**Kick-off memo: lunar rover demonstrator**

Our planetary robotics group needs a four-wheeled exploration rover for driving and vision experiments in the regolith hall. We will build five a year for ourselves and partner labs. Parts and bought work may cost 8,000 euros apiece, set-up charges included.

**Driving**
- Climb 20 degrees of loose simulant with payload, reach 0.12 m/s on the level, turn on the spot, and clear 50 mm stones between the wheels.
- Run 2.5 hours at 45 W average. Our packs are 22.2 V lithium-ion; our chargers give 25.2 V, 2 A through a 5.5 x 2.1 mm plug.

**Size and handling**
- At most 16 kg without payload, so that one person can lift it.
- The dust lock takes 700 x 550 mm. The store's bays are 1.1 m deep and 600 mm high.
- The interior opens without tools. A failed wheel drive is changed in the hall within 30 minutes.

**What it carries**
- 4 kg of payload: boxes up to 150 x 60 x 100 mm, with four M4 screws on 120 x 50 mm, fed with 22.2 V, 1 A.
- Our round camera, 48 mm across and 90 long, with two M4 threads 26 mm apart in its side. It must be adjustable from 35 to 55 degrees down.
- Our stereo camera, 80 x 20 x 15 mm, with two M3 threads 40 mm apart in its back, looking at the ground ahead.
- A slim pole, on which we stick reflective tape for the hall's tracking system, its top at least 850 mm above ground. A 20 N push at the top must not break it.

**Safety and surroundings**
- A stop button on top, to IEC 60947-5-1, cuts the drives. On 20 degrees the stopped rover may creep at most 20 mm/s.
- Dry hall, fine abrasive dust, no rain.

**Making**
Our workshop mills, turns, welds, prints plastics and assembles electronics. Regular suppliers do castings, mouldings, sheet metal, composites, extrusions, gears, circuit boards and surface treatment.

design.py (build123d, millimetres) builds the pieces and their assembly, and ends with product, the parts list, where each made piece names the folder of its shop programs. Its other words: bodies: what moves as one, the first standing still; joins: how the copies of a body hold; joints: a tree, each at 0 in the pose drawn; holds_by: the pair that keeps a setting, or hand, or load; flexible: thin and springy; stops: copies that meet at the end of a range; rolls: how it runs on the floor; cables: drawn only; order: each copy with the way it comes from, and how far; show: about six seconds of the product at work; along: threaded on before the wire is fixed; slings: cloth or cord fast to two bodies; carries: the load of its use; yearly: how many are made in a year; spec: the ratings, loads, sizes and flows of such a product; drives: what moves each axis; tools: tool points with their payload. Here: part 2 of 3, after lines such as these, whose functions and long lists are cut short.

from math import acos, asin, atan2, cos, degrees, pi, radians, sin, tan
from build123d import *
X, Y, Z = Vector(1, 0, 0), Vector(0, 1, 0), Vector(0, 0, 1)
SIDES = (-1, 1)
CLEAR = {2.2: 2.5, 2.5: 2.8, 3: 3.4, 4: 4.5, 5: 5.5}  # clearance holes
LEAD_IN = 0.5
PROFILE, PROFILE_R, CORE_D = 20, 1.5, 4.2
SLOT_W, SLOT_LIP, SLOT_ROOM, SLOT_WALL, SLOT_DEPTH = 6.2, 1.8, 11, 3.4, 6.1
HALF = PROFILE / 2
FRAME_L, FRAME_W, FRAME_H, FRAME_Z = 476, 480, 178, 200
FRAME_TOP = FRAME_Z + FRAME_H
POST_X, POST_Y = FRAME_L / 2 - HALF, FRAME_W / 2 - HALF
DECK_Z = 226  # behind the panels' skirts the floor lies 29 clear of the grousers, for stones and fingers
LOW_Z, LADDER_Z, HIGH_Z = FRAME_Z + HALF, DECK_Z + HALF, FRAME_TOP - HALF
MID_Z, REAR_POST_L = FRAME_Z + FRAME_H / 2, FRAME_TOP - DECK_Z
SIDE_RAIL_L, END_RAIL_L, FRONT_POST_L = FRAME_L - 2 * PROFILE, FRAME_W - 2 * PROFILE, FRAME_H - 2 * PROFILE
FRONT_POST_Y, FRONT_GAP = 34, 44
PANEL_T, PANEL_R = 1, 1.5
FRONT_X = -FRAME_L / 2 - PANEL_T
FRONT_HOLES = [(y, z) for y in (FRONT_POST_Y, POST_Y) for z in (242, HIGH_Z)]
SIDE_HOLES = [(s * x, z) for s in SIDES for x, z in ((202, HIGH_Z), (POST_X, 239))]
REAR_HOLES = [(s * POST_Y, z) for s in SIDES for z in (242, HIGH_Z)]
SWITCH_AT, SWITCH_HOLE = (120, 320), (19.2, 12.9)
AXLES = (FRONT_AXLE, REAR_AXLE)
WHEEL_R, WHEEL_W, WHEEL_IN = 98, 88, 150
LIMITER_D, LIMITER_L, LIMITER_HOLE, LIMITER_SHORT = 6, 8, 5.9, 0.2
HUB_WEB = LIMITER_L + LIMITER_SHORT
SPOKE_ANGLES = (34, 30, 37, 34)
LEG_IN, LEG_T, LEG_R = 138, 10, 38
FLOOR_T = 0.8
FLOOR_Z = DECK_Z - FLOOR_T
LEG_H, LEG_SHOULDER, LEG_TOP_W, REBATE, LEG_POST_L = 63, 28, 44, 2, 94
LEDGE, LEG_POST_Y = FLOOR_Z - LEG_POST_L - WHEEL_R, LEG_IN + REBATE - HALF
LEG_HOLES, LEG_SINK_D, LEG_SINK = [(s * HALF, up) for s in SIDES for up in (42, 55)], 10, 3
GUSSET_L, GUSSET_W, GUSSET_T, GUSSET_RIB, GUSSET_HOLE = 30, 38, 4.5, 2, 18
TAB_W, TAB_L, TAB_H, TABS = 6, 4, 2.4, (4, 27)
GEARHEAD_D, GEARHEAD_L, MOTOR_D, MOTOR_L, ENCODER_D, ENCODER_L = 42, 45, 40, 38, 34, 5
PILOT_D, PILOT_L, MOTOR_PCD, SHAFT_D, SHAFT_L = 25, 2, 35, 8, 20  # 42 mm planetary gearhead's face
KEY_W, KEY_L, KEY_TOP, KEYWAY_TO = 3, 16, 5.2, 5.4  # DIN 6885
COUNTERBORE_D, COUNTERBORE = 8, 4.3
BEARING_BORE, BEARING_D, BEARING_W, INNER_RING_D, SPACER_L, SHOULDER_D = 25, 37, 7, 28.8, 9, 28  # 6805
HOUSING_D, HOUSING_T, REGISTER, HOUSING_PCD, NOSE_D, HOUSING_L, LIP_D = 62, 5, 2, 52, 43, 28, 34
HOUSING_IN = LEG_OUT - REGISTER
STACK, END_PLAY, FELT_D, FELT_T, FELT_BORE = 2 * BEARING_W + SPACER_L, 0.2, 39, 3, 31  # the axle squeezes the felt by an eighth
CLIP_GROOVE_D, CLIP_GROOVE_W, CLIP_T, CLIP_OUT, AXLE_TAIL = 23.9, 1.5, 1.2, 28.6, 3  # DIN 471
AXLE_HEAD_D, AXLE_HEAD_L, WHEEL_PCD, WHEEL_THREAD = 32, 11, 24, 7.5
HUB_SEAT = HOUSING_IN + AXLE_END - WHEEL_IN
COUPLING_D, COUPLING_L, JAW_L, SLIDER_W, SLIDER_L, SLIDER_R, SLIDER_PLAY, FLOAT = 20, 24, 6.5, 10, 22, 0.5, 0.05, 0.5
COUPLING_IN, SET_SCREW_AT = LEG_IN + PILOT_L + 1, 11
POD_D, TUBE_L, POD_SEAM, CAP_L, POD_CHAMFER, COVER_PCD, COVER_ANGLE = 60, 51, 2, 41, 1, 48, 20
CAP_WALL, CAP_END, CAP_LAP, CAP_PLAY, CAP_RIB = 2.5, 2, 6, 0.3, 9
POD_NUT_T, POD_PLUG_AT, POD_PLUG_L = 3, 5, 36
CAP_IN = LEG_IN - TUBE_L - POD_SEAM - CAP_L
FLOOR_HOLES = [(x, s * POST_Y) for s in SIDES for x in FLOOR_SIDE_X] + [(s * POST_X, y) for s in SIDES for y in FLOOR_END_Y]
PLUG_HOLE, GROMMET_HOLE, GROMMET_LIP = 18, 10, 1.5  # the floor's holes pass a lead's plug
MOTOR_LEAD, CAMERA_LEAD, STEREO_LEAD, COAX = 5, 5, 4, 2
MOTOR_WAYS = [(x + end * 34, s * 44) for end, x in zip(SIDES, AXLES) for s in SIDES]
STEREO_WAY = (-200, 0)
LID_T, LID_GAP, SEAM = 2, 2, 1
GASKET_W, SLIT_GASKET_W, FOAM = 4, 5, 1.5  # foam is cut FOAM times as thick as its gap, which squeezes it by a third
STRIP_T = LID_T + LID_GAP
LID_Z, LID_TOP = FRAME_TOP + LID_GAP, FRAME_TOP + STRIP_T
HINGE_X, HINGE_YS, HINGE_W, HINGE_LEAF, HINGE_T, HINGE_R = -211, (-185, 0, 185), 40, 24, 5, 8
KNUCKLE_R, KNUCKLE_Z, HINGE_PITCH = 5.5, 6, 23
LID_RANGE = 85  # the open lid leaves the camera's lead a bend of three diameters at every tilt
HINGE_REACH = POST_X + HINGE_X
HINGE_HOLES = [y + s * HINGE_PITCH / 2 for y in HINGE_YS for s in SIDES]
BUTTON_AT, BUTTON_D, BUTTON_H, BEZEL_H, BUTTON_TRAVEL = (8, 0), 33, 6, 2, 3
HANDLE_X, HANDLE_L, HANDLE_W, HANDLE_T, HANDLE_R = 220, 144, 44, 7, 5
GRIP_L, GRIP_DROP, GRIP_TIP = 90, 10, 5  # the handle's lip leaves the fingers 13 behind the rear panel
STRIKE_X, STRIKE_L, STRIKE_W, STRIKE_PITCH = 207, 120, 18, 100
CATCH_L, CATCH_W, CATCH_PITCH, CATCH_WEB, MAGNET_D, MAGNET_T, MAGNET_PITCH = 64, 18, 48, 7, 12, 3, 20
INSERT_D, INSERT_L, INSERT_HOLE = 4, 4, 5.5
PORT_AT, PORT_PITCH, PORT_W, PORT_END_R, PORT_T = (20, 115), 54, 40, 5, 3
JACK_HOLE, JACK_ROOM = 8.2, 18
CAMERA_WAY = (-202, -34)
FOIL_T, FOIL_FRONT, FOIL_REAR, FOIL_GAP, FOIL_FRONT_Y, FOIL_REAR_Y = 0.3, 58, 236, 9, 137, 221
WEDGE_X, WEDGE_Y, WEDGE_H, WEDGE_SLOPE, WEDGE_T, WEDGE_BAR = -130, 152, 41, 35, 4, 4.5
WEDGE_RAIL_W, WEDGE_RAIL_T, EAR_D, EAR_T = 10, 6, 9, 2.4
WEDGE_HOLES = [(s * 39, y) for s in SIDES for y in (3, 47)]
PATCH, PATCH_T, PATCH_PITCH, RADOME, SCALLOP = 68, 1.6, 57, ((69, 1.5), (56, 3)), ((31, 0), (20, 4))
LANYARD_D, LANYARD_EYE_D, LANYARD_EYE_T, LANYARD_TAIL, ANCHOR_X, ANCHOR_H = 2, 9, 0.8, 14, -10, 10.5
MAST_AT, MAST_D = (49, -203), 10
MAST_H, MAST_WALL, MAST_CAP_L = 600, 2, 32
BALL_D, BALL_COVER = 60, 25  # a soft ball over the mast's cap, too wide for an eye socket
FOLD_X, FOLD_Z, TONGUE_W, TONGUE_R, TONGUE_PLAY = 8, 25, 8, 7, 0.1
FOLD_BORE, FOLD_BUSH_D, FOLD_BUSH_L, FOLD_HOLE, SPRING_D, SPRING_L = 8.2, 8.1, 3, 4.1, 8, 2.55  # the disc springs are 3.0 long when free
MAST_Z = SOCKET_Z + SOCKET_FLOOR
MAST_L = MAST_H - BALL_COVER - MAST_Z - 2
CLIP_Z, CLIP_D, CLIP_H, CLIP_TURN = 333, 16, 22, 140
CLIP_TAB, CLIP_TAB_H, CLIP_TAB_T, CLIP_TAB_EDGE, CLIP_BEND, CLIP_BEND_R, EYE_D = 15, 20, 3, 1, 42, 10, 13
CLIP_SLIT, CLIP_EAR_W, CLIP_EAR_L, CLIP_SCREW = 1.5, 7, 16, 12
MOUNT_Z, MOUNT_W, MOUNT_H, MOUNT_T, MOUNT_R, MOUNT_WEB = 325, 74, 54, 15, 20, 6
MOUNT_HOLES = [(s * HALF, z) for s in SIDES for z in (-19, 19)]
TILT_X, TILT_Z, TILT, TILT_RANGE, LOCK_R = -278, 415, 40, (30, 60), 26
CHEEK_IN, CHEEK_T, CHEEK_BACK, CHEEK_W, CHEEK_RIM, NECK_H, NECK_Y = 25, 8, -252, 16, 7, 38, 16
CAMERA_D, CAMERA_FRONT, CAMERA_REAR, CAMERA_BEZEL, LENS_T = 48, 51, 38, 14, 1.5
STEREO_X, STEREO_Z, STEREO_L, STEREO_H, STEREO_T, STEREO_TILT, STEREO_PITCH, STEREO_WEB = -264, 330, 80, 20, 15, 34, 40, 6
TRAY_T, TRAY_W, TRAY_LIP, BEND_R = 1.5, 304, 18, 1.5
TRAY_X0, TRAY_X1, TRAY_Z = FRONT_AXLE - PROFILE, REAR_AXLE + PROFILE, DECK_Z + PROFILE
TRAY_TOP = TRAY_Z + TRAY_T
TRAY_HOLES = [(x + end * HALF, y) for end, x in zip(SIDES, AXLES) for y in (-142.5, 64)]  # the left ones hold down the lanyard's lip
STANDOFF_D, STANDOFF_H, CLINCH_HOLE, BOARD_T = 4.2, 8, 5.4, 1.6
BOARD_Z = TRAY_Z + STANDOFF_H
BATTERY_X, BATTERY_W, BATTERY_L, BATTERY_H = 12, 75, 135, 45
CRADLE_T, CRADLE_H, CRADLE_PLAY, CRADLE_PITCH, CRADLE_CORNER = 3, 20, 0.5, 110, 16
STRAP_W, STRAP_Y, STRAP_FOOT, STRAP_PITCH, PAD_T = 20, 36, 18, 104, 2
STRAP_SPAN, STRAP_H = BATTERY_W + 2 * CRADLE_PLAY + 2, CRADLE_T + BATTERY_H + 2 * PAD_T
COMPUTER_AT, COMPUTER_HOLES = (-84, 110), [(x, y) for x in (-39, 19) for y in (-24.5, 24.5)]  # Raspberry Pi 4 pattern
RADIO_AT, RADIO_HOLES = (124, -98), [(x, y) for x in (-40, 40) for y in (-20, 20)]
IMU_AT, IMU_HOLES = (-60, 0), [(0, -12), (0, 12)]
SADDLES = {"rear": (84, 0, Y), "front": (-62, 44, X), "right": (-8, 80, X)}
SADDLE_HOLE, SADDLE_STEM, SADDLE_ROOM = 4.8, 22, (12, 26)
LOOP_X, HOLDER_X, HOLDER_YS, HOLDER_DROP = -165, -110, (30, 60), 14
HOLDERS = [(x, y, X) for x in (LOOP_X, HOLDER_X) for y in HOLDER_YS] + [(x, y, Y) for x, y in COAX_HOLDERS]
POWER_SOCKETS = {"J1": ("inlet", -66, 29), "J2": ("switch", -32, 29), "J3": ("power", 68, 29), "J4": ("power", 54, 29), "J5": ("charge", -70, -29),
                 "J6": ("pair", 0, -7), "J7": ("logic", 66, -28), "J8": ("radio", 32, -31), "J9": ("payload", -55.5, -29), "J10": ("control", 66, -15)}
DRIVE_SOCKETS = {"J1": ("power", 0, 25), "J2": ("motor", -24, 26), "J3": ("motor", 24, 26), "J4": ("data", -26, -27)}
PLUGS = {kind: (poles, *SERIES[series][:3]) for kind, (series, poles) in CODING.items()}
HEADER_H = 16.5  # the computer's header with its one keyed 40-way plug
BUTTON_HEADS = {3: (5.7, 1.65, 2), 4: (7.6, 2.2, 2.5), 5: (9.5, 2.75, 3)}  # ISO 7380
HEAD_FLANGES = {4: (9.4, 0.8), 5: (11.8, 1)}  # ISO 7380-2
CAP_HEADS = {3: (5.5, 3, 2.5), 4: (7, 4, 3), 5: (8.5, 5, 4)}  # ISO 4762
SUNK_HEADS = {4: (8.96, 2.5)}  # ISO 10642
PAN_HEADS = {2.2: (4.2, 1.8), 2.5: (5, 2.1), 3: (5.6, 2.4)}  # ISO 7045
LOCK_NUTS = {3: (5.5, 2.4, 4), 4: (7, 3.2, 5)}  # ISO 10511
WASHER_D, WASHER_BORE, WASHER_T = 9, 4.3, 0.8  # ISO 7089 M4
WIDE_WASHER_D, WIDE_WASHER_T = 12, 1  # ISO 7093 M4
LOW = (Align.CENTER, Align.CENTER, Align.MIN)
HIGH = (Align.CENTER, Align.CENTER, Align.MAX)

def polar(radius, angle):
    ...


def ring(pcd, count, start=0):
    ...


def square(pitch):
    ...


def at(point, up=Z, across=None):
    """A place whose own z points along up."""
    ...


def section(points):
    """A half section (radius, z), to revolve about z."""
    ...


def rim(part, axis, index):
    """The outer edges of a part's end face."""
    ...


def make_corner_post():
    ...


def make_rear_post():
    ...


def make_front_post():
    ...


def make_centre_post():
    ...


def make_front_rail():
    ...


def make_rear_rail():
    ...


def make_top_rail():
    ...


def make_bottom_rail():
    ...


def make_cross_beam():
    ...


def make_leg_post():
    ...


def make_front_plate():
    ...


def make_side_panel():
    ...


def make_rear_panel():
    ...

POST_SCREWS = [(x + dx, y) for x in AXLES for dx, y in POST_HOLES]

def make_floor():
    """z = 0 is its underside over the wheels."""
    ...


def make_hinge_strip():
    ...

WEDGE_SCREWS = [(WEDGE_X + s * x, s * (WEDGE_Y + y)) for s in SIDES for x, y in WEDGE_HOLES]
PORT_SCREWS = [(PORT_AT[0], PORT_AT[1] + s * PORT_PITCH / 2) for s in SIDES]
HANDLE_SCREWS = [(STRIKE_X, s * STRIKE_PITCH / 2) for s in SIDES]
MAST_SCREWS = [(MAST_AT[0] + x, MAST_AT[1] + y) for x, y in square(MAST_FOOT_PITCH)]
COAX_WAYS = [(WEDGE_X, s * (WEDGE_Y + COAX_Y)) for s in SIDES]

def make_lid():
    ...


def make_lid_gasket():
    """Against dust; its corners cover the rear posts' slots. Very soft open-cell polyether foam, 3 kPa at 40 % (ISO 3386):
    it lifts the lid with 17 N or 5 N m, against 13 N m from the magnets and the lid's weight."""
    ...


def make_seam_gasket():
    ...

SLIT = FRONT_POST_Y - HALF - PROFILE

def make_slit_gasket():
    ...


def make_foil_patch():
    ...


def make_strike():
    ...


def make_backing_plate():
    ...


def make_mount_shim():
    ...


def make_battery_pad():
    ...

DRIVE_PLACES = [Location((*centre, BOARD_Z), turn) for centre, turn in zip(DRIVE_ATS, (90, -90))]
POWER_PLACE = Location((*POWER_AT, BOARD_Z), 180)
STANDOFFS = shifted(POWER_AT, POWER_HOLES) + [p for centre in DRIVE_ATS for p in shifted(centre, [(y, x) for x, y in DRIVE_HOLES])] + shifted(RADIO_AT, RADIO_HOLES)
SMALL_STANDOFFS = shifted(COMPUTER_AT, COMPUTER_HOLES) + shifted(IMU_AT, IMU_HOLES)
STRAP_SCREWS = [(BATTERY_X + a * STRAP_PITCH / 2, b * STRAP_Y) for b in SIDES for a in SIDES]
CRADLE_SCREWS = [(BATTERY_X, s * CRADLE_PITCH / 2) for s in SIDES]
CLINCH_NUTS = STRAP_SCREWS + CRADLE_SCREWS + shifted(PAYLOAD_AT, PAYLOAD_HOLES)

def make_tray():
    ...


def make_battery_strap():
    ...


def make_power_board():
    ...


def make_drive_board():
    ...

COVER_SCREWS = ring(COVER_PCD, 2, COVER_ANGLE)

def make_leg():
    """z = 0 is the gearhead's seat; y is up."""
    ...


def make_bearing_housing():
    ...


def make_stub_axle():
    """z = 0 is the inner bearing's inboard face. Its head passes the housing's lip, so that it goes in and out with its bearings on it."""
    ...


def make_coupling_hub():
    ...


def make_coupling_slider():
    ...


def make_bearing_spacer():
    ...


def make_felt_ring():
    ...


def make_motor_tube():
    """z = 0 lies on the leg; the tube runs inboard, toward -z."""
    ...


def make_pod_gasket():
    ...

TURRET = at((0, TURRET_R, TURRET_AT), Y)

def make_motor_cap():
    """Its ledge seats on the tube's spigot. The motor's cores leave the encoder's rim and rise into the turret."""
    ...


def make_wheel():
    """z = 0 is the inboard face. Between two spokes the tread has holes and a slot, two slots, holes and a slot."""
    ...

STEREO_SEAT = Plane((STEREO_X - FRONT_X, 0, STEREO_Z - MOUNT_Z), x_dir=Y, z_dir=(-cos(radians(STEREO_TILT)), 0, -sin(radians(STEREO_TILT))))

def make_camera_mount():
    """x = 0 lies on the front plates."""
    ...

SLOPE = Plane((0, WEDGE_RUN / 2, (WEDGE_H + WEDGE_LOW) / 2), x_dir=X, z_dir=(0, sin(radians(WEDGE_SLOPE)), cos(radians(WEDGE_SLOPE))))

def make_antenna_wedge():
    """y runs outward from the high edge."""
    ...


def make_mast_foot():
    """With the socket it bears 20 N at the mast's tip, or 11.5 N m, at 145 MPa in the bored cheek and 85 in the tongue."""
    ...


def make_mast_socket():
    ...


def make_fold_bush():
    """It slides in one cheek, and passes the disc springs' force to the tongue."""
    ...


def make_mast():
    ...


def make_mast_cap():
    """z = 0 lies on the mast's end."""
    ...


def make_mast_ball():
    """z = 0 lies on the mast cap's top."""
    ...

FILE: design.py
def make_mast_clip():
    """A slit collar with a curved eye along +x; its ears point to -y."""
    bend_end = Vector(CLIP_TAB, CLIP_BEND_R) + Vector(*polar(CLIP_BEND_R, CLIP_BEND - 90))
    along = Vector(*polar(1, CLIP_BEND))
    eye = bend_end + along * (EYE_D / 2 + 1)
    with BuildPart() as part:
        with BuildSketch(Plane.XY.offset(CLIP_H / 2)):
            with BuildLine():
                Line((MAST_D / 2 + 1, 0), (CLIP_TAB, 0))
                TangentArc((CLIP_TAB, 0), bend_end, tangent=(1, 0))
                Line(bend_end, eye)
            trace(line_width=CLIP_TAB_T)
        extrude(amount=CLIP_TAB_H / 2, both=True)
        eye_place = at(eye + Z * (CLIP_H / 2), along.cross(Z), Z)
        with Locations(eye_place):
            Cylinder(CLIP_TAB_H / 2, CLIP_TAB_T, 180, rotation=(0, 0, 180), align=(Align.CENTER, Align.MIN, Align.CENTER))
        fillet([e for e in part.edges().filter_by(GeomType.CIRCLE) if abs(e.radius - CLIP_TAB_H / 2) < 0.01], CLIP_TAB_EDGE)
        with Locations(eye_place):
            Cylinder(EYE_D / 2, CLIP_TAB_T + 1, mode=Mode.SUBTRACT)
        with BuildSketch():
            Circle(CLIP_D / 2)
            Rectangle(CLIP_EAR_W, CLIP_EAR_L, align=(Align.CENTER, Align.MAX))
            Circle(MAST_D / 2, mode=Mode.SUBTRACT)
            Rectangle(CLIP_SLIT, CLIP_EAR_L, align=(Align.CENTER, Align.MAX), mode=Mode.SUBTRACT)
        extrude(amount=CLIP_H)
        with Locations(at((0, 0, 0), -Z)):
            CounterSinkHole(MAST_D / 2, MAST_D / 2 + LEAD_IN, CLIP_H, 90)
        with Locations(at((0, -CLIP_SCREW, CLIP_H / 2), X)):
            Cylinder(CLEAR[3] / 2, CLIP_EAR_W, mode=Mode.SUBTRACT)
    return part.part


def make_handle():
    with BuildPart() as part:
        with BuildSketch():
            RectangleRounded(HANDLE_W, HANDLE_L, HANDLE_R)
        extrude(amount=HANDLE_T)
        chamfer(rim(part, Axis.Z, -1), 1)
        with BuildSketch(Plane.XZ), Locations((HANDLE_W / 2, 0)):
            Polygon((-2, 0), (0, 0), (GRIP_DROP, -GRIP_DROP), (GRIP_DROP + GRIP_TIP, -GRIP_DROP), (GRIP_DROP + GRIP_TIP, HANDLE_T - GRIP_DROP - GRIP_TIP), (0, HANDLE_T), (-2, HANDLE_T), align=None)
        extrude(amount=GRIP_L / 2, both=True)
        with Locations(*[at((x - HANDLE_X, y, 0), -Z) for x, y in HANDLE_SCREWS]):
            Hole(INSERT_D / 2, INSERT_HOLE)
    return part.part


def make_port_plate():
    with BuildPart() as part:
        with BuildSketch() as diamond:
            Polygon((PORT_W / 2 + 1, 0), (0, PORT_PITCH / 2 + 2 * PORT_END_R), (-PORT_W / 2 - 1, 0), (0, -PORT_PITCH / 2 - 2 * PORT_END_R), align=None)
            fillet(diamond.vertices(), PORT_END_R)
        extrude(amount=PORT_T)
        Hole(JACK_HOLE / 2)
        with GridLocations(0, PORT_PITCH, 1, 2):
            Hole(CLEAR[3] / 2)
    return part.part


def make_catch_block():
    """x = 0 lies on the rear rail, z = 0 at the rail's middle."""
    with BuildPart() as part:
        Box(CATCH_W, CATCH_L, PROFILE, align=(Align.MAX, Align.CENTER, Align.CENTER))
        fillet(part.edges().filter_by(Axis.Z).group_by(Axis.X)[0], 3)
        with Locations((-CATCH_W / 2, 0, HALF)), GridLocations(0, MAGNET_PITCH, 1, 2):
            Hole((MAGNET_D + 0.2) / 2, MAGNET_T + 0.2)
        with Locations(*[at((-CATCH_W, s * CATCH_PITCH / 2, 0), -X) for s in SIDES]):
            CounterBoreHole(CLEAR[4] / 2, COUNTERBORE_D / 2 + 0.5, CATCH_W - CATCH_WEB)
    return part.part


def make_battery_cradle():
    width, length = BATTERY_W + 2 * CRADLE_PLAY, BATTERY_L + 2 * CRADLE_PLAY
    with BuildPart() as part:
        with BuildSketch():
            RectangleRounded(width + 2 * CRADLE_T, length + 2 * CRADLE_T, CRADLE_T + 1)
        extrude(amount=CRADLE_H)
        with BuildSketch(Plane.XY.offset(CRADLE_T)):
            RectangleRounded(width, length, 1)
            Rectangle(width + 2 * CRADLE_T, length - 2 * CRADLE_CORNER)
        extrude(amount=CRADLE_H, mode=Mode.SUBTRACT)
        with BuildSketch():
            with GridLocations(width + CRADLE_T, 2 * STRAP_Y, 2, 2):
                Rectangle(CRADLE_T, STRAP_W + 1)
        extrude(amount=CRADLE_T, mode=Mode.SUBTRACT)
        with Locations((0, 0, CRADLE_T)), GridLocations(0, CRADLE_PITCH, 1, 2):
            CounterSinkHole(CLEAR[4] / 2, SUNK_HEADS[4][0] / 2, CRADLE_T, 90)
    return part.part


# ---------------------------------------------------------------- bought pieces

def hexagon(flats, z):
    with BuildSketch(Plane.XY.offset(z)) as sketch:
        RegularPolygon(flats / 2, 6, major_radius=False)
    return sketch.sketch


def shank(d, length):
    return [(0, -length), (0.38 * d, -length), (d / 2, 0.12 * d - length)]


def make_button_screw(d, length):
    head, height, key = BUTTON_HEADS[d]
    with BuildPart() as part:
        with BuildSketch(Plane.XZ):
            with BuildLine():
                Polyline((0.3 * head, height), (0, height), *shank(d, length), (d / 2, 0), (head / 2, 0), (head / 2, 0.15 * height))
                RadiusArc((head / 2, 0.15 * height), (0.3 * head, height), -0.5 * head)
            make_face()
        revolve(axis=Axis.Z)
        extrude(hexagon(key, height), -0.6 * height, mode=Mode.SUBTRACT)
    return part.part


def make_flanged_screw(d, length):
    diameter, thickness = HEAD_FLANGES[d]
    screw = make_button_screw(d, length + thickness)
    with BuildPart() as part:
        with Locations((0, 0, thickness)):
            add(screw)
        Cylinder(diameter / 2, thickness, align=LOW)
    return part.part


def make_set_screw(d, length):
    with BuildPart() as part:
        revolve(section([*shank(d, length), (d / 2, 0), (0, 0)]), Axis.Z)
        extrude(hexagon(d / 2, 0), -0.45 * d, mode=Mode.SUBTRACT)
    return part.part


def make_cap_screw(d, length):
    head, height, key = CAP_HEADS[d]
    with BuildPart() as part:
        revolve(section([*shank(d, length), (d / 2, 0), (head / 2, 0), (head / 2, 0.9 * height), (0.45 * head, height), (0, height)]), Axis.Z)
        extrude(hexagon(key, height), -0.55 * height, mode=Mode.SUBTRACT)
    return part.part


def make_sunk_screw(d, length):
    head, key = SUNK_HEADS[d]
    with BuildPart() as part:
        revolve(section([*shank(d, length), (d / 2, (d - head) / 2), (head / 2, 0), (0, 0)]), Axis.Z)
        extrude(hexagon(key, 0), -0.44 * d, mode=Mode.SUBTRACT)
    return part.part


def make_pan_screw(d, length):
    head, height = PAN_HEADS[d]
    with BuildPart() as part:
        revolve(section([*shank(d, length), (d / 2, 0), (head / 2, 0), (head / 2, 0.5 * height), (0.3 * head, height), (0, height)]), Axis.Z)
        with Locations((0, 0, height)), PolarLocations(0, 2, angular_range=180):
            Box(0.5 * head, 0.12 * head, height, mode=Mode.SUBTRACT)
    return part.part


def make_nut(d, flats, height, collar=0):
    with BuildPart() as part:
        extrude(hexagon(flats, 0), height)
        if collar:
            Cylinder(0.46 * flats, collar, align=LOW)
        Hole(d / 2)
    return part.part


def make_sleeve(bore, *steps):
    """A round standard part; steps: (diameter, from, to)."""
    with BuildPart() as part:
        for diameter, start, end in steps:
            with Locations((0, 0, start)):
                Cylinder(diameter / 2, end - start, align=LOW)
        if bore:
            Hole(bore / 2)
    return part.part


NUT_NECK, NUT_DEPTH = 0.8, 5.4


def make_slot_nut(d):
    """z = 0 is the profile's face, and the slot runs along x."""
    half = [(2.9, -NUT_NECK), (2.9, -SLOT_LIP), (5, -SLOT_LIP), (5, -SLOT_WALL), (3, -NUT_DEPTH)]
    with BuildPart() as part:
        with BuildSketch(Plane.YZ):
            Polygon(*half[::-1], *[(-y, z) for y, z in half], align=None)
        extrude(amount=5, both=True)
        Hole(d / 2)
    return part.part


def make_grommet(lead, hole, thickness):
    # It is slit to go round its lead, and drawn closed
    lip = hole + 2 * GROMMET_LIP
    return make_sleeve(lead, (lip, -GROMMET_LIP, 0), (hole, 0, thickness), (lip, thickness, thickness + GROMMET_LIP))


def make_saddle():
    """z = 0 is the tray's top; leads pass along x."""
    peg, (width, height) = SADDLE_HOLE / 2, SADDLE_ROOM
    with BuildPart() as part:
        revolve(section([(0, -TRAY_T - 4), (1.2, -TRAY_T - 4), (peg + 0.5, -TRAY_T), (peg, -TRAY_T), (peg, 0), (5, 0), (5, 1.5), (2, 1.5), (2, SADDLE_STEM), (0, SADDLE_STEM)]), Axis.Z)
        with BuildSketch(Plane.YZ), Locations((0, SADDLE_STEM + height / 2)):
            RectangleRounded(width + 4, height + 4, 3)
            RectangleRounded(width, height, 1, mode=Mode.SUBTRACT)
        extrude(amount=2.5, both=True)
    return part.part


def make_cable_holder():
    """z = 0 is its adhesive pad; the lead passes along x."""
    with BuildPart() as part:
        Box(19, 19, 1.5, align=HIGH)
        with BuildSketch(Plane.YZ), Locations((0, -HOLDER_DROP)):
            Rectangle(3, HOLDER_DROP, align=(Align.CENTER, Align.MIN))
            Circle(3.2)
            Circle(1.6, mode=Mode.SUBTRACT)
        extrude(amount=2.5, both=True)
    return part.part


def make_circlip():
    with BuildPart() as part:
        with BuildSketch():
            Circle(CLIP_OUT / 2)
            Circle(CLIP_GROOVE_D / 2, mode=Mode.SUBTRACT)
            Rectangle(2, 20, align=(Align.CENTER, Align.MIN), mode=Mode.SUBTRACT)
        extrude(amount=-CLIP_T)
    return part.part


def make_gusset():
    """Its corner runs along x; one face lies at z = 0 toward -y, the other at y = 0 toward -z."""
    faces = [at((0, 0, 0), Z), at((0, 0, 0), Y, -X)]
    with BuildPart() as part:
        with BuildSketch(Plane.YZ):
            Polygon((0, 0), (-GUSSET_L, 0), (-GUSSET_L, -GUSSET_T), (-GUSSET_T, -GUSSET_L), (0, -GUSSET_L), align=None)
        extrude(amount=GUSSET_W / 2, both=True)
        with Locations((0, -GUSSET_T, -GUSSET_T)):
            Box(GUSSET_W - 2 * GUSSET_RIB, GUSSET_L, GUSSET_L, align=(Align.CENTER, Align.MAX, Align.MAX), mode=Mode.SUBTRACT)
        with Locations(*faces), GridLocations(PROFILE, 0, 2, 1):
            with Locations(*[(0, -along) for along in TABS]):
                Box(TAB_W, TAB_L, TAB_H, align=LOW)
            with Locations((0, -GUSSET_HOLE)):
                Hole(CLEAR[5] / 2, GUSSET_T)
    return part.part


def make_pod_socket():
    """z = 0 is the turret's top; its flange bears inside."""
    return make_sleeve(0, (12, -CAP_WALL - 6, POD_PLUG_AT + 7), (16, -CAP_WALL - 2.5, -CAP_WALL))


def make_pod_plug():
    with BuildPart() as part:
        revolve(section([(6, 0), (7.5, 0), (7.5, 11), (7, 11), (7, 24), (4, POD_PLUG_L), (0, POD_PLUG_L), (0, 7), (6, 7)]), Axis.Z)
    return part.part


LANYARD_TOP, LANYARD_FOOT = Vector(WEDGE_X + WEDGE_HOLES[2][0], -WEDGE_Y - WEDGE_HOLES[2][1], LID_Z), Vector(ANCHOR_X, -TRAY_W / 2, TRAY_Z + ANCHOR_H)
HINGE_AXIS = Axis((HINGE_X, 0, LID_TOP + KNUCKLE_Z), -Y)
LANYARD_L = (HINGE_AXIS.position + (LANYARD_TOP - HINGE_AXIS.position).rotate(Axis.Y, -LID_RANGE) - LANYARD_FOOT).length


def make_lanyard():
    """From its lower eye, as it hangs slack under the shut lid."""
    top, off = LANYARD_TOP - LANYARD_FOOT, LANYARD_D / 2 + 0.2
    high = top.Z - off
    turn = (LANYARD_L - pi * high / 2 + top.X) / 2
    with BuildPart() as part:
        with BuildLine(Plane.XZ.offset(off)):
            Line((LANYARD_EYE_D, 0), (turn, 0))
            ThreePointArc((turn, 0), (turn + high / 2, high / 2), (turn, high))
            Line((turn, high), (top.X + LANYARD_EYE_D, high))
        with BuildSketch(Plane.YZ.offset(LANYARD_EYE_D)), Locations((-off, 0)):
            Circle(LANYARD_D / 2)
        sweep()
        for place, screw in ((at((0, 0, 0), -Y), 4), (at(top, -Z), 3)):
            with BuildSketch(Plane(place)):
                SlotCenterPoint(((LANYARD_TAIL - LANYARD_EYE_D / 2) / 2, 0), (0, 0), LANYARD_EYE_D)
                Circle(CLEAR[screw] / 2, mode=Mode.SUBTRACT)
            extrude(amount=LANYARD_EYE_T)
    return part.part


GEARMOTOR_L, CARRIER_D = GEARHEAD_L + MOTOR_L + ENCODER_L, 24


def make_gearmotor():
    with BuildPart() as part:
        Cylinder(PILOT_D / 2 - 0.01, PILOT_L, align=LOW)
        for diameter, length in ((GEARHEAD_D, GEARHEAD_L), (MOTOR_D, GEARHEAD_L + MOTOR_L), (ENCODER_D, GEARMOTOR_L)):
            Cylinder(diameter / 2, length, align=HIGH)
        with Locations((0, 0, PILOT_L)):
            Hole(SHAFT_D / 2 + 0.02, PILOT_L + 12)
        with Locations((0, 0, -8)):
            Cylinder(CARRIER_D / 2 + 0.2, 4, align=HIGH, mode=Mode.SUBTRACT)
        with Locations(*ring(MOTOR_PCD, 4)):
            Hole(4 / 2, 8)
    return part.part


def make_gearmotor_shaft():
    # Key, shaft and last planet carrier are drawn as one
    with BuildPart() as part:
        with Locations((0, 0, -12)):
            Cylinder(SHAFT_D / 2 - 0.01, SHAFT_L + 12, align=LOW)
            Cylinder(CARRIER_D / 2, 4, align=LOW)
        chamfer(rim(part, Axis.Z, -1), LEAD_IN)
        with Locations((0, 0, SHAFT_L - 1)):
            Box(KEY_TOP, KEY_W - 0.02, KEY_L, align=(Align.MIN, Align.CENTER, Align.MAX))
    return part.part


def hinge_leaf(side):
    """One leaf of a torque hinge about its own axis, y; side -1 is the fixed one, with the outer knuckles."""
    middle = HINGE_W / 2
    with BuildPart() as part:
        with BuildSketch(Plane.XY.offset(-KNUCKLE_Z)):
            RectangleRounded(2 * HINGE_LEAF, HINGE_W, HINGE_R)
            with Locations((-side * (HINGE_LEAF - KNUCKLE_R - 0.3), 0)):
                Rectangle(2 * HINGE_LEAF, HINGE_W, mode=Mode.SUBTRACT)
        extrude(amount=HINGE_T)
        with BuildSketch(Plane.XZ):
            Circle(KNUCKLE_R)
            Polygon((side, -KNUCKLE_Z), (side * (KNUCKLE_R + 1), -KNUCKLE_Z), (side * (KNUCKLE_R + 1), HINGE_T - KNUCKLE_Z), (side, HINGE_T - KNUCKLE_Z), align=None)
        extrude(amount=HINGE_W / 2 if side < 0 else middle / 2 - 0.05, both=True)
        if side < 0:
            Box(2 * KNUCKLE_R + 0.6, middle, 2 * KNUCKLE_Z + 1, mode=Mode.SUBTRACT)
            Cylinder(2, HINGE_W + 1, rotation=(90, 0, 0))
        else:
            Cylinder(2.03, HINGE_W, rotation=(90, 0, 0), mode=Mode.SUBTRACT)
        with Locations((side * HINGE_REACH, 0, HINGE_T - KNUCKLE_Z)), GridLocations(0, HINGE_PITCH, 1, 2):
            CounterSinkHole(CLEAR[4] / 2, SUNK_HEADS[4][0] / 2, HINGE_T, 90)
    return part.part


GLAND_TIP = CAMERA_REAR + 19


def make_camera():
    """x runs rearward along its axis from the pivot."""
    r = CAMERA_D / 2
    outline = [(0, 3 - CAMERA_FRONT), (r - 3, 3 - CAMERA_FRONT), (r - 3, -CAMERA_FRONT), (r, -CAMERA_FRONT), (r, CAMERA_BEZEL - CAMERA_FRONT), (r - 0.5, CAMERA_BEZEL - CAMERA_FRONT + 0.5),
               (r, CAMERA_BEZEL - CAMERA_FRONT + 1), (r, CAMERA_REAR - 1), (r - 1, CAMERA_REAR), (6, CAMERA_REAR), (6, GLAND_TIP - 3), (4, GLAND_TIP), (0, GLAND_TIP)]
    with BuildPart() as part:
        with BuildSketch():
            Polygon(*[(x, y) for y, x in outline], align=None)
        revolve(axis=Axis.X)
        with BuildSketch(Plane.YZ.offset(CAMERA_REAR + 6)):
            RegularPolygon(7.5, 6, major_radius=False)
        extrude(amount=9)
        with BuildSketch(Plane.XZ):  # the mounting pad and its two threads
            SlotCenterPoint((LOCK_R / 2, 0), (LOCK_R, 0), 10)
        extrude(amount=CHEEK_IN)
        with Locations(*[at((x, -CHEEK_IN, 0), -Y) for x in (0, LOCK_R)]):
            Hole(4 / 2, 9)
    return part.part


def make_camera_window():
    with BuildPart() as part:
        Cylinder(CAMERA_D / 2 - 3, 3 + LENS_T, align=LOW)
        chamfer(rim(part, Axis.Z, -1), LEAD_IN)
    return part.part


def make_stereo_camera():
    """z = 0 is its back."""
    with BuildPart() as part:
        with BuildSketch():
            RectangleRounded(STEREO_L, STEREO_H, 4)
        extrude(amount=STEREO_T)
        chamfer(rim(part, Axis.Z, -1), 1)
        with Locations((0, 0, STEREO_T)), GridLocations(28, 0, 3, 1):
            CounterSinkHole(3, 5, 2.5, 90)
        with Locations(at((0, 0, 0), -Z)), GridLocations(STEREO_PITCH, 0, 2, 1):
            Hole(3 / 2, 6)
    return part.part


def make_antenna():
    with BuildPart() as part:
        with BuildSketch():
            RectangleRounded(PATCH, PATCH, 2)
            scallop = [(x, PATCH / 2 - depth) for x, depth in SCALLOP]
            Polygon(*scallop[::-1], *[(-x, y) for x, y in scallop], align=None, mode=Mode.SUBTRACT)
        extrude(amount=PATCH_T)
        for diameter, height in RADOME:
            Cylinder(diameter / 2, PATCH_T + height, align=LOW)
        with Locations(*square(PATCH_PITCH)):
            Hole(CLEAR[2.2] / 2)
    return part.part


BUTTON_BODY = 36


def make_stop_switch():
    with BuildPart() as part:
        revolve(section([(0, -BUTTON_BODY), (10, -BUTTON_BODY), (10, -14), (11, -14), (11, 0), (BUTTON_D / 2 + 0.5, 0), (BUTTON_D / 2 + 0.5, BEZEL_H), (6.05, BEZEL_H), (6.05, -8),
                         (8, -8), (8, -10 - BUTTON_TRAVEL), (0, -10 - BUTTON_TRAVEL)]), Axis.Z)
        with Locations((0, 0, -BUTTON_BODY)), GridLocations(8, 0, 2, 1):
            Box(0.8, 4.8, 7, align=HIGH)
    return part.part


def make_stop_button():
    under = BEZEL_H + BUTTON_TRAVEL
    with BuildPart() as part:
        revolve(section([(0, -10), (7.8, -10), (7.8, -8), (6, -8), (6, under), (BUTTON_D / 2, under), (BUTTON_D / 2, under + BUTTON_H), (0, under + BUTTON_H)]), Axis.Z)
        fillet(rim(part, Axis.Z, -1), 1.5)
    return part.part


def make_main_switch():
    with BuildPart() as part:
        Box(21, 15, 2, align=LOW)
        Box(19, 12.7, 11, align=HIGH)
        with Locations((0, 0, -11)), GridLocations(7, 0, 2, 1):
            Box(0.8, 4.8, 6, align=HIGH)
        with BuildSketch(Plane.XZ):
            Polygon((-8.3, 2), (8.3, 2), (8.3, 5), (-8.3, 3), align=None)
        extrude(amount=5, both=True)
    return part.part


def make_charge_socket():
    with BuildPart() as part:
        revolve(section([(0, -13), (3.25, -13), (3.25, -8), (4, -8), (4, 0), (5, 0), (5, 2), (2.85, 2), (2.85, -7), (1, -7), (1, 0), (0, 0)]), Axis.Z)
    return part.part


def make_battery():
    with BuildPart() as part:
        Box(BATTERY_W, BATTERY_L, BATTERY_H, align=LOW)
        fillet(part.edges(), 4)
    return part.part


def module(length, width, hole, places, blocks):
    """A bought circuit module; blocks: x, y, length, width and height of its larger parts."""
    with BuildPart() as part:
        with BuildSketch():
            RectangleRounded(length, width, 3)
            with Locations(*places):
                Circle(hole / 2, mode=Mode.SUBTRACT)
        extrude(amount=BOARD_T)
        for x, y, *size in blocks:
            with Locations((x, y, BOARD_T)):
                Box(*size, align=LOW)
    return part.part


def make_computer():
    return module(85, 56, 2.7, COMPUTER_HOLES, [(34, 18, 21, 16, 13.5), (36, -1, 17, 13, 16), (36, -19, 17, 13, 16), (-10, 24.5, 50, 5, HEADER_H), (-13, 4, 15, 15, 8), (-31, -25, 9, 7, 3.2)])


def make_radio():
    return module(88, 50, 3.2, RADIO_HOLES, [(0, 0, 68, 48, 16), (-37, 0, 6, 16, 13), (37, -7, 6, 6, 9), (37, 7, 6, 6, 9)])


def make_imu():
    return module(22, 32, 2.7, IMU_HOLES, [(-3, 0, 5, 5, 1.2), (7, 0, 5, 10, 5)])


def make_connector(kind):
    # A board's header and the keyed plug in it are drawn as one, without pins; only the header is soldered
    poles, pitch, width, height = PLUGS[kind]
    length = (poles - 1) * pitch + 4.9
    with BuildPart() as part:
        Box(length, width, 0.7 * height, align=LOW)
        Box(length - 1.6, width - 1.6, height, align=LOW)
        with Locations((0, width / 2 - 1, 0)):
            Box(pitch, 2, 0.9 * height, align=LOW)
    return part.part


# ---------------------------------------------------------------- places

WHEELS = ("front left wheel", "front right wheel", "rear left wheel", "rear right wheel")
CORNERS = [(x, s) for x in AXLES for s in SIDES]
PODS = [at((x, 0, WHEEL_R), s * Y, -s * X) for x, s in CORNERS]
HUBS = [pod * Rot(0, 0, angle) for pod, angle in zip(PODS, SPOKE_ANGLES)]
LEVELS, REAR_LEVELS = (LOW_Z, HIGH_Z), (LADDER_Z, HIGH_Z)
GUSSETS = [at((x, s * (LEG_POST_Y - HALF), FLOOR_Z), Z, s * X) for x, s in CORNERS]
TURRETS = [pod * Pos(0, 0, CAP_IN) * TURRET for pod in PODS]
WEDGES = [Location((WEDGE_X, s * WEDGE_Y, LID_TOP), 90 - 90 * s) for s in SIDES]
HINGES = [Pos(HINGE_X, y, LID_TOP + KNUCKLE_Z) for y in HINGE_YS]
MOUNT = Pos(FRONT_X, 0, MOUNT_Z)
CAMERA = Location((TILT_X, 0, TILT_Z), (0, -TILT, 0))
STEREO = MOUNT * STEREO_SEAT.location
MAST = Pos(*MAST_AT, LID_TOP)
CLIP = MAST * Location((0, 0, CLIP_Z), CLIP_TURN)
FOLD = MAST * at((FOLD_X, -TONGUE_W / 2, FOLD_Z), -Y)
CATCH = Pos(POST_X - HALF, 0, HIGH_Z)


def on_pods(places, z, points=((0, 0),)):
    return [place * Pos(x, y, z) for place in places for x, y in points]


def end_screws(centre, along, length, offsets=(Vector(),)):
    """The screws in a member's ends: their heads bear under the lips of the next member's slot."""
    return [at(Vector(centre) + offset + along * (s * (length / 2 + SLOT_LIP)), s * along) for s in SIDES for offset in offsets]


# Each tapped member: its place, and the screws in its ends
TAPPED = {
    **{f"Front rail-{k + 1}": ((-POST_X, 0, z), Y, END_RAIL_L) for k, z in enumerate(LEVELS)},
    **{f"Rear rail-{k + 1}": ((POST_X, 0, z), Y, END_RAIL_L) for k, z in enumerate(REAR_LEVELS)},
    **{f"Bottom rail-{k + 1}": ((0, s * POST_Y, LADDER_Z), X, SIDE_RAIL_L) for k, s in enumerate(SIDES)},
    **{f"Top rail-{k + 1}": ((0, s * POST_Y, HIGH_Z), X, SIDE_RAIL_L) for k, s in enumerate(SIDES)},
    **{f"Front post-{k + 1}": ((-POST_X, s * FRONT_POST_Y, MID_Z), Z, FRONT_POST_L) for k, s in enumerate(SIDES)},
    "Centre post-1": ((-POST_X, 0, MID_Z), Z, FRONT_POST_L, (Y * -HALF, Y * HALF)),
    **{f"Cross beam-{k + 1}": ((x, 0, LADDER_Z), Y, END_RAIL_L, (X * -HALF, X * HALF)) for k, x in enumerate(AXLES)},
}
FRAME_SCREWS = [(name, place) for name, sizes in TAPPED.items() for place in end_screws(*sizes)]


def numbered(s):
    return 1 if s < 0 else 2


# Each slot nut: the member that it lies in, and its place on that member's face
FRONT_NUTS = [("post" if y == POST_Y else "Front rail-2" if z == HIGH_Z else f"Front post-{numbered(s)}", at((-FRAME_L / 2, s * y, z), -X, Y if (y, z) == (FRONT_POST_Y, HIGH_Z) else Z)) for s in SIDES for y, z in FRONT_HOLES]
SIDE_NUTS = [(f"Top rail-{numbered(s)}" if z == HIGH_Z else "post", at((x, s * FRAME_W / 2, z), s * Y, X if z == HIGH_Z else Z)) for s in SIDES for x, z in SIDE_HOLES]
REAR_NUTS = [("post", at((FRAME_L / 2, y, z), X, Z)) for y, z in REAR_HOLES]
FLOOR_NUTS = [(f"Bottom rail-{numbered(y)}", at((x, y, DECK_Z), -Z, X)) if abs(y) == POST_Y else
              ("Front rail-1", at((x, y, FRAME_Z), -Z, Y)) if x < 0 else ("Rear rail-1", at((x, y, DECK_Z), -Z, Y)) for x, y in FLOOR_HOLES]
TRAY_NUTS = [(f"Cross beam-{numbered(x)}", at((x, y, TRAY_Z), Z, Y)) for x, y in TRAY_HOLES]
HINGE_NUTS = [("Front rail-2", at((-POST_X, y, FRAME_TOP), Z, Y)) for y in HINGE_HOLES]
MOUNT_NUTS = [("Centre post-1", at((-FRAME_L / 2, y, MOUNT_Z + z), -X, Z)) for y, z in MOUNT_HOLES]
CATCH_NUTS = [("Rear rail-2", at((POST_X - HALF, s * CATCH_PITCH / 2, HIGH_Z), -X, Y)) for s in SIDES]
PANEL_NUTS = FRONT_NUTS + SIDE_NUTS + REAR_NUTS
SLOT_NUTS = PANEL_NUTS + FLOOR_NUTS + TRAY_NUTS + HINGE_NUTS + MOUNT_NUTS + CATCH_NUTS
DRIVE_NUTS = [(f"Leg post-{k + 1}", at((x + dx, s * (LEG_POST_Y + HALF), WHEEL_R + up), s * Y, Z)) for k, (x, s) in enumerate(CORNERS) for dx, up in LEG_HOLES]
POST_NUTS = [(f"Leg post-{k + 1}", at((x + a * HALF, s * (LEG_POST_Y - HALF), FLOOR_Z - GUSSET_HOLE), -s * Y, Z)) for k, (x, s) in enumerate(CORNERS) for a in SIDES]
BEAM_NUTS = [(f"Cross beam-{numbered(x)}", at((x + a * HALF, s * (LEG_POST_Y - HALF - GUSSET_HOLE), DECK_Z), -Z, Y)) for x, s in CORNERS for a in SIDES]
LEG_NUTS = DRIVE_NUTS + POST_NUTS + BEAM_NUTS


def over(nuts, grip):
    return [place * Pos(0, 0, grip) for _, place in nuts]

def sockets(kind):
    boards = [("Power board-1", POWER_PLACE, POWER_SOCKETS)] + [(f"Drive board-{k + 1}", place, DRIVE_SOCKETS) for k, place in enumerate(DRIVE_PLACES)]
    return [(board, place * Pos(x, y, BOARD_T)) for board, place, table in boards for sort, x, y in table.values() if sort == kind]


if __name__ == "__main__":
    corner_post, front_post, front_rail, rear_rail = make_corner_post(), make_front_post(), make_front_rail(), make_rear_rail()
    top_rail, bottom_rail, cross_beam = make_top_rail(), make_bottom_rail(), make_cross_beam()
    front_plate, side_panel, foil, strap, pad = make_front_plate(), make_side_panel(), make_foil_patch(), make_battery_strap(), make_battery_pad()
    leg, housing, axle, spacer, felt = make_leg(), make_bearing_housing(), make_stub_axle(), make_bearing_spacer(), make_felt_ring()
    tube, cap, wheel, gearmotor, shaft = make_motor_tube(), make_motor_cap(), make_wheel(), make_gearmotor(), make_gearmotor_shaft()
    wedge, antenna, drive_board, hinge_base, hinge_flap = make_antenna_wedge(), make_antenna(), make_drive_board(), hinge_leaf(-1), hinge_leaf(1)
    # Each sealed bearing is drawn as its two rings
    inner_ring, outer_ring = make_sleeve(BEARING_BORE, (INNER_RING_D, 0, BEARING_W)), make_sleeve(INNER_RING_D + 0.5, (BEARING_D, 0, BEARING_W))
    rear_post, leg_post, gusset, coupling, slider = make_rear_post(), make_leg_post(), make_gusset(), make_coupling_hub(), make_coupling_slider()
    circlip, pod_gasket, pod_socket, pod_nut, pod_plug = make_circlip(), make_pod_gasket(), make_pod_socket(), make_nut(12, 15, POD_NUT_T), make_pod_plug()
    m5x10, m5x12, m4x6, m4x8, m4x10, m4x12, m4x16, m3x8, m3x10 = (make_button_screw(d, length) for d, lengths in ((5, (10, 12)), (4, (6, 8, 10, 12, 16)), (3, (8, 10))) for length in lengths)
    cap_m4x100, cap_m3x10, set_m4x4 = make_cap_screw(4, 100), make_cap_screw(3, 10), make_set_screw(4, 4)
    flanged_m4x14, flanged_m5x30 = make_flanged_screw(4, 14), make_flanged_screw(5, 30)
    sunk_m4x14, sunk_m4x8 = make_sunk_screw(4, 14), make_sunk_screw(4, 8)
    pan_m3x6, pan_m3x12, pan_m25x6, tapping = (make_pan_screw(*size) for size in ((3, 6), (3, 12), (2.5, 6), (2.2, 6.5)))
    nut_m3, nut_m4, slot_m4, slot_m5 = make_nut(3, *LOCK_NUTS[3]), make_nut(4, *LOCK_NUTS[4]), make_slot_nut(4), make_slot_nut(5)
    washer, insert = make_sleeve(WASHER_BORE, (WASHER_D, 0, WASHER_T)), make_sleeve(3, (INSERT_D, -INSERT_L, 0))
    standoff, small_standoff = (make_sleeve(d, (STANDOFF_D, 0, STANDOFF_H)) for d in (3, 2.5))
    clinch, magnet = make_sleeve(4, (CLINCH_HOLE, -0.9, 0), (7.9, 0, 2)), make_sleeve(0, (MAGNET_D, 0, MAGNET_T))
    floor_grommet, coax_grommet = make_grommet(MOTOR_LEAD, PLUG_HOLE, FLOOR_T), make_grommet(COAX, GROMMET_HOLE, LID_T)
    limiter, wide_washer = make_sleeve(WASHER_BORE, (LIMITER_D, 0, LIMITER_L)), make_sleeve(WASHER_BORE, (WIDE_WASHER_D, 0, WIDE_WASHER_T))
    slit_gasket, saddle, holder = make_slit_gasket(), make_saddle(), make_cable_holder()
    plug = {kind: make_connector(kind) for kind in PLUGS}
    bearings = (HOUSING_IN, HOUSING_IN + BEARING_W + SPACER_L)
    hub_face = WHEEL_IN + HUB_SEAT + HUB_WEB

    assembly = Compound(children=[
        *[Pos(-POST_X, s * POST_Y, MID_Z) * corner_post for s in SIDES],  # Corner post
        *[Pos(POST_X, s * POST_Y, DECK_Z + REAR_POST_L / 2) * rear_post for s in SIDES],  # Rear post
        *[Pos(-POST_X, s * FRONT_POST_Y, MID_Z) * front_post for s in SIDES],  # Front post
        at((-POST_X, 0, MID_Z), Z, Y) * make_centre_post(),  # Centre post-1
        *[at((-POST_X, 0, z), Y) * front_rail for z in LEVELS],  # Front rail
        *[at((POST_X, 0, z), Y) * rear_rail for z in REAR_LEVELS],  # Rear rail
        *[at((0, s * POST_Y, LADDER_Z), X) * bottom_rail for s in SIDES],  # Bottom rail
        *[at((0, s * POST_Y, HIGH_Z), X) * top_rail for s in SIDES],  # Top rail
        *[at((x, 0, LADDER_Z), Y) * cross_beam for x in AXLES],  # Cross beam
        *[place * m5x12 for _, place in FRAME_SCREWS],  # Frame screw, thread lock
        *[place * slot_m4 for _, place in SLOT_NUTS],  # Slot nut
        *[place * slot_m5 for _, place in LEG_NUTS],  # Leg nut
        *[at((PROFILE_R + (SLIT_GASKET_W - FRAME_L) / 2, s * (PROFILE + SLIT / 2) - FOAM * SLIT / 2, MID_Z), Y, Z) * slit_gasket for s in SIDES],  # Slit gasket
        *[at((x, 0, FRAME_Z), s * X, s * Y) * front_plate for s, x in zip(SIDES, (-FRAME_L / 2, FRONT_X))],  # Front plate
        *[at((0, s * FRAME_W / 2, FRAME_Z), s * Y, -s * X) * side_panel for s in SIDES],  # Side panel
        at((FRAME_L / 2, 0, FRAME_Z), X) * make_rear_panel(),  # Rear panel-1
        *[place * m4x6 for place in over(PANEL_NUTS, PANEL_T)],  # Panel screw, thread lock
        at((-FRONT_X, *SWITCH_AT), X) * make_main_switch(),  # Main switch-1
        Pos(0, 0, FLOOR_Z) * make_floor(),  # Floor-1
        *[place * m4x6 for place in over(FLOOR_NUTS, FLOOR_T)],  # Floor screw, thread lock
        *[Pos(x, y, FLOOR_Z) * floor_grommet for x, y in MOTOR_WAYS],  # Floor grommet
        Pos(*STEREO_WAY, FLOOR_Z) * make_grommet(STEREO_LEAD, PLUG_HOLE, FLOOR_T),  # Stereo grommet-1

        *[Pos(x, s * LEG_POST_Y, FLOOR_Z - LEG_POST_L / 2) * leg_post for x, s in CORNERS],  # Leg post
        *[Pos(x, y, TRAY_Z) * flanged_m5x30 for x, y in POST_SCREWS],  # Post screw, thread lock
        *[place * gusset for place in GUSSETS],  # Gusset
        *[place * m5x10 for place in over(POST_NUTS, GUSSET_T) + over(BEAM_NUTS, FLOOR_T + GUSSET_T)],  # Gusset screw, thread lock
        *[place * leg for place in on_pods(PODS, LEG_IN)],  # Leg
        *[place * m5x10 for place in over(DRIVE_NUTS, LEG_T - REBATE - LEG_SINK)],  # Leg screw, thread lock
        *[place * gearmotor for place in on_pods(PODS, LEG_IN)],  # Gearmotor
        *[place * shaft for place in on_pods(HUBS, LEG_IN)],  # Gearmotor shaft
        *[place * m4x10 for place in on_pods(PODS, HOUSING_IN - COUNTERBORE, ring(MOTOR_PCD, 4))],  # Motor screw
        *[place * tube for place in on_pods(PODS, LEG_IN)],  # Motor tube
        *[place * cap for place in on_pods(PODS, CAP_IN)],  # Motor cap
        *[place * pod_gasket for place in on_pods(PODS, LEG_IN - TUBE_L - (1 + FOAM) * POD_SEAM / 2)],  # Pod gasket
        *[pod * at((x, y, CAP_IN), -Z) * cap_m4x100 for pod in PODS for x, y in COVER_SCREWS],  # Cap screw
        *[place * pod_socket for place in TURRETS],  # Pod socket
        *[place * pod_nut for place in TURRETS],  # Pod nut
        *[place * pod_plug for place in on_pods(TURRETS, POD_PLUG_AT)],  # Pod plug
        *[place * coupling for place in on_pods(HUBS, COUPLING_IN)],  # Coupling hub
        *[hub * at((KEY_TOP + 4, 0, COUPLING_IN + SET_SCREW_AT), X) * set_m4x4 for hub in HUBS],  # Set screw, thread lock
        *[place * slider for place in on_pods(HUBS, COUPLING_IN + COUPLING_L - JAW_L)],  # Coupling slider
        *[place * housing for place in on_pods(PODS, HOUSING_IN)],  # Bearing housing
        *[place * m4x12 for place in on_pods(PODS, HOUSING_IN + HOUSING_T, ring(HOUSING_PCD, 4, 45))],  # Housing screw
        *[place * felt for place in on_pods(PODS, HOUSING_IN + HOUSING_L - FELT_T)],  # Felt ring
        *[pod * Pos(0, 0, z) * outer_ring for pod in PODS for z in bearings],  # Bearing outer ring
        *[hub * Pos(0, 0, z) * inner_ring for hub in HUBS for z in bearings],  # Bearing inner ring
        *[place * spacer for place in on_pods(HUBS, HOUSING_IN + BEARING_W)],  # Bearing spacer
        *[place * axle for place in on_pods(HUBS, HOUSING_IN)],  # Stub axle
        *[place * circlip for place in on_pods(HUBS, HOUSING_IN)],  # Circlip
        *[place * wheel for place in on_pods(HUBS, WHEEL_IN)],  # Wheel
        *[place * limiter for place in on_pods(HUBS, hub_face - HUB_WEB, ring(WHEEL_PCD, 4))],  # Wheel sleeve
        *[place * flanged_m4x14 for place in on_pods(HUBS, hub_face, ring(WHEEL_PCD, 4))],  # Wheel screw, nylon patch

        Pos(0, 0, TRAY_Z) * make_tray(),  # Tray-1
        *[place * wide_washer for place in over(TRAY_NUTS, TRAY_T)],  # Tray washer
        *[place * m4x8 for place in over(TRAY_NUTS, TRAY_T + WIDE_WASHER_T)],  # Tray screw, thread lock
        *[Pos(x, y, TRAY_Z) * standoff for x, y in STANDOFFS],  # Standoff
        *[Pos(x, y, TRAY_Z) * small_standoff for x, y in SMALL_STANDOFFS],  # Small standoff
        *[at((x, y, TRAY_Z), -Z) * clinch for x, y in CLINCH_NUTS],  # Clinch nut
        at(LANYARD_FOOT + Y * TRAY_T, Y) * clinch,  # Anchor nut-1
        *[at((x, y, TRAY_TOP), Z, way) * saddle for x, y, way in SADDLES.values()],  # Cable saddle
        POWER_PLACE * make_power_board(),  # Power board-1
        *[place * drive_board for place in DRIVE_PLACES],  # Drive board
        *[place * plug["power"] for _, place in sockets("power")],  # Power connector
        *[place * plug["pair"] for _, place in sockets("pair")],  # Pair connector
        *[place * plug["data"] for _, place in sockets("data")],  # Data connector
        *[place * plug["motor"] for _, place in sockets("motor")],  # Motor connector
        *[place * plug["logic"] for _, place in sockets("logic")],  # Logic connector
        *[place * plug["switch"] for _, place in sockets("switch")],  # Switch connector
        *[place * plug["inlet"] for _, place in sockets("inlet")],  # Inlet connector
        *[place * plug["radio"] for _, place in sockets("radio")],  # Radio connector
        *[place * plug["payload"] for _, place in sockets("payload")],  # Payload connector
        *[place * plug["charge"] for _, place in sockets("charge")],  # Charge connector
        *[place * plug["control"] for _, place in sockets("control")],  # Control connector
        Pos(*COMPUTER_AT, BOARD_Z) * make_computer(),  # Computer-1
        Pos(*RADIO_AT, BOARD_Z) * make_radio(),  # Radio-1
        Pos(*IMU_AT, BOARD_Z) * make_imu(),  # Inertial unit-1
        *[Pos(x, y, BOARD_Z + BOARD_T) * pan_m3x6 for x, y in STANDOFFS],  # Board screw
        *[Pos(x, y, BOARD_Z + BOARD_T) * pan_m25x6 for x, y in SMALL_STANDOFFS],  # Module screw
        Pos(BATTERY_X, 0, TRAY_TOP) * make_battery_cradle(),  # Battery cradle-1
        *[Pos(x, y, TRAY_TOP + CRADLE_T) * sunk_m4x8 for x, y in CRADLE_SCREWS],  # Cradle screw
        *[Pos(x, y, TRAY_TOP + CRADLE_T) * pad for x, y in CRADLE_SCREWS],  # Battery pad
        Pos(BATTERY_X, 0, TRAY_TOP + CRADLE_T + PAD_T) * make_battery(),  # Battery-1
        *[Pos(BATTERY_X, s * STRAP_Y, TRAY_TOP) * strap for s in SIDES],  # Battery strap
        *[Pos(BATTERY_X, s * STRAP_Y, TRAY_TOP + STRAP_H - FOAM * PAD_T) * pad for s in SIDES],  # Battery pad
        *[Pos(x, y, TRAY_TOP + TRAY_T) * m4x6 for x, y in STRAP_SCREWS],  # Strap screw, thread lock

        at((FRONT_X, 0, MOUNT_Z), X) * make_mount_shim(),  # Mount shim-1
        MOUNT * make_camera_mount(),  # Camera mount-1
        *[place * m4x12 for place in over(MOUNT_NUTS, PANEL_T + MOUNT_WEB)],  # Mount screw, nylon patch
        STEREO * make_stereo_camera(),  # Stereo camera-1
        *[STEREO * at((s * STEREO_PITCH / 2, 0, -STEREO_WEB), -Z) * cap_m3x10 for s in SIDES],  # Stereo screw
        CAMERA * make_camera(),  # Camera-1
        CAMERA * at((3 - CAMERA_FRONT, 0, 0), -X) * make_camera_window(),  # Camera window-1
        *[CAMERA * at((x, -CHEEK_IN - CHEEK_T, 0), -Y) * washer for x in (0, LOCK_R)],  # Tilt washer
        *[CAMERA * at((x, -CHEEK_IN - CHEEK_T - WASHER_T, 0), -Y) * m4x16 for x in (0, LOCK_R)],  # Tilt screw, nylon patch

        Pos(0, 0, FRAME_TOP) * make_hinge_strip(),  # Hinge strip-1
        Pos(0, 0, FRAME_TOP) * make_lid_gasket(),  # Lid gasket-1
        at((HINGE_X - SEAM / 2, 0, FRAME_TOP + STRIP_T / 2), X) * make_seam_gasket(),  # Seam gasket-1
        CATCH * make_catch_block(),  # Catch block-1
        *[place * m4x12 for place in over(CATCH_NUTS, CATCH_WEB)],  # Catch screw
        *[CATCH * Pos(-CATCH_W / 2, s * MAGNET_PITCH / 2, HALF - MAGNET_T - 0.2) * magnet for s in SIDES],  # Magnet
        *[place * hinge_base for place in HINGES],  # Hinge base
        *[place * hinge_flap for place in HINGES],  # Hinge flap
        *[place * sunk_m4x14 for place in over(HINGE_NUTS, STRIP_T + HINGE_T)],  # Hinge screw
        *[Pos(HINGE_X + HINGE_REACH, y, LID_TOP + HINGE_T) * sunk_m4x14 for y in HINGE_HOLES],  # Flap screw
        *[at((HINGE_X + HINGE_REACH, y, LID_Z), -Z) * nut_m4 for y in HINGE_HOLES],  # Flap nut
        Pos(0, 0, LID_Z) * make_lid(),  # Lid-1
        *[at((0, 0, LID_TOP + FOIL_T * (s < 0)), s * Z) * foil for s in SIDES],  # Foil patch
        Pos(*CAMERA_WAY, LID_Z) * make_grommet(CAMERA_LEAD, GROMMET_HOLE, LID_T),  # Lid grommet-1
        *[Pos(x, y, LID_Z) * coax_grommet for x, y in COAX_WAYS],  # Coax grommet
        *[at((x, y, LID_Z), Z, way) * holder for x, y, way in HOLDERS],  # Cable holder
        Pos(HANDLE_X, 0, LID_TOP) * make_handle(),  # Handle-1
        Pos(STRIKE_X, 0, FRAME_TOP) * make_strike(),  # Strike-1
        *[at((x, y, LID_TOP), -Z) * insert for x, y in HANDLE_SCREWS],  # Insert
        *[at((x, y, FRAME_TOP), -Z) * m3x8 for x, y in HANDLE_SCREWS],  # Lid screw
        Pos(*BUTTON_AT, LID_TOP) * make_stop_switch(),  # Stop switch-1
        Pos(*BUTTON_AT, LID_TOP) * make_stop_button(),  # Stop button-1
        at((*BUTTON_AT, LID_Z), -Z) * make_nut(22, 27, 4),  # Stop switch nut-1
        Pos(*PORT_AT, LID_TOP) * make_port_plate(),  # Port plate-1
        *[Pos(x, y, LID_TOP + PORT_T) * cap_m3x10 for x, y in PORT_SCREWS],  # Port screw
        Pos(*PORT_AT, LID_TOP + PORT_T) * make_charge_socket(),  # Charge socket-1
        at((*PORT_AT, LID_TOP), -Z) * make_nut(8, 13, 4),  # Socket nut-1
        *[place * wedge for place in WEDGES],  # Antenna wedge
        *[place * SLOPE.location * antenna for place in WEDGES],  # Antenna
        *[place * SLOPE.location * Pos(x, y, PATCH_T) * tapping for place in WEDGES for x, y in square(PATCH_PITCH)],  # Antenna screw
        *[Pos(x, y, LID_TOP + EAR_T) * pan_m3x12 for x, y in WEDGE_SCREWS],  # Wedge screw
        *[at((x, y, LID_Z - LANYARD_EYE_T * (Vector(x, y, LID_Z) == LANYARD_TOP)), -Z) * nut_m3 for x, y in WEDGE_SCREWS + PORT_SCREWS],  # Lid nut
        Pos(LANYARD_FOOT) * make_lanyard(),  # Lanyard-1
        at(LANYARD_FOOT - Y * LANYARD_EYE_T, -Y) * m4x6,  # Anchor screw, thread lock-1

        Pos(*MAST_AT, FRAME_TOP) * make_backing_plate(),  # Backing plate-1
        MAST * make_mast_foot(),  # Mast foot-1
        MAST * make_mast_socket(),  # Mast socket-1
        *[at((x, y, FRAME_TOP), -Z) * m3x10 for x, y in MAST_SCREWS],  # Foot screw, thread lock
        FOLD * make_fold_bush(),  # Fold bush-1
        FOLD * Pos(0, 0, FOLD_BUSH_L) * make_sleeve(4.2, (SPRING_D, 0, SPRING_L)),  # Disc spring stack-1
        FOLD * Pos(0, 0, FOLD_BUSH_L + SPRING_L) * make_button_screw(4, 20),  # Fold screw, thread lock-1
        MAST * Pos(0, 0, MAST_Z) * make_mast(),  # Mast-1
        MAST * Pos(0, 0, MAST_Z + MAST_L) * make_mast_cap(),  # Mast cap-1
        MAST * Pos(0, 0, MAST_H - BALL_COVER) * make_mast_ball(),  # Mast ball-1
        CLIP * make_mast_clip(),  # Mast clip-1
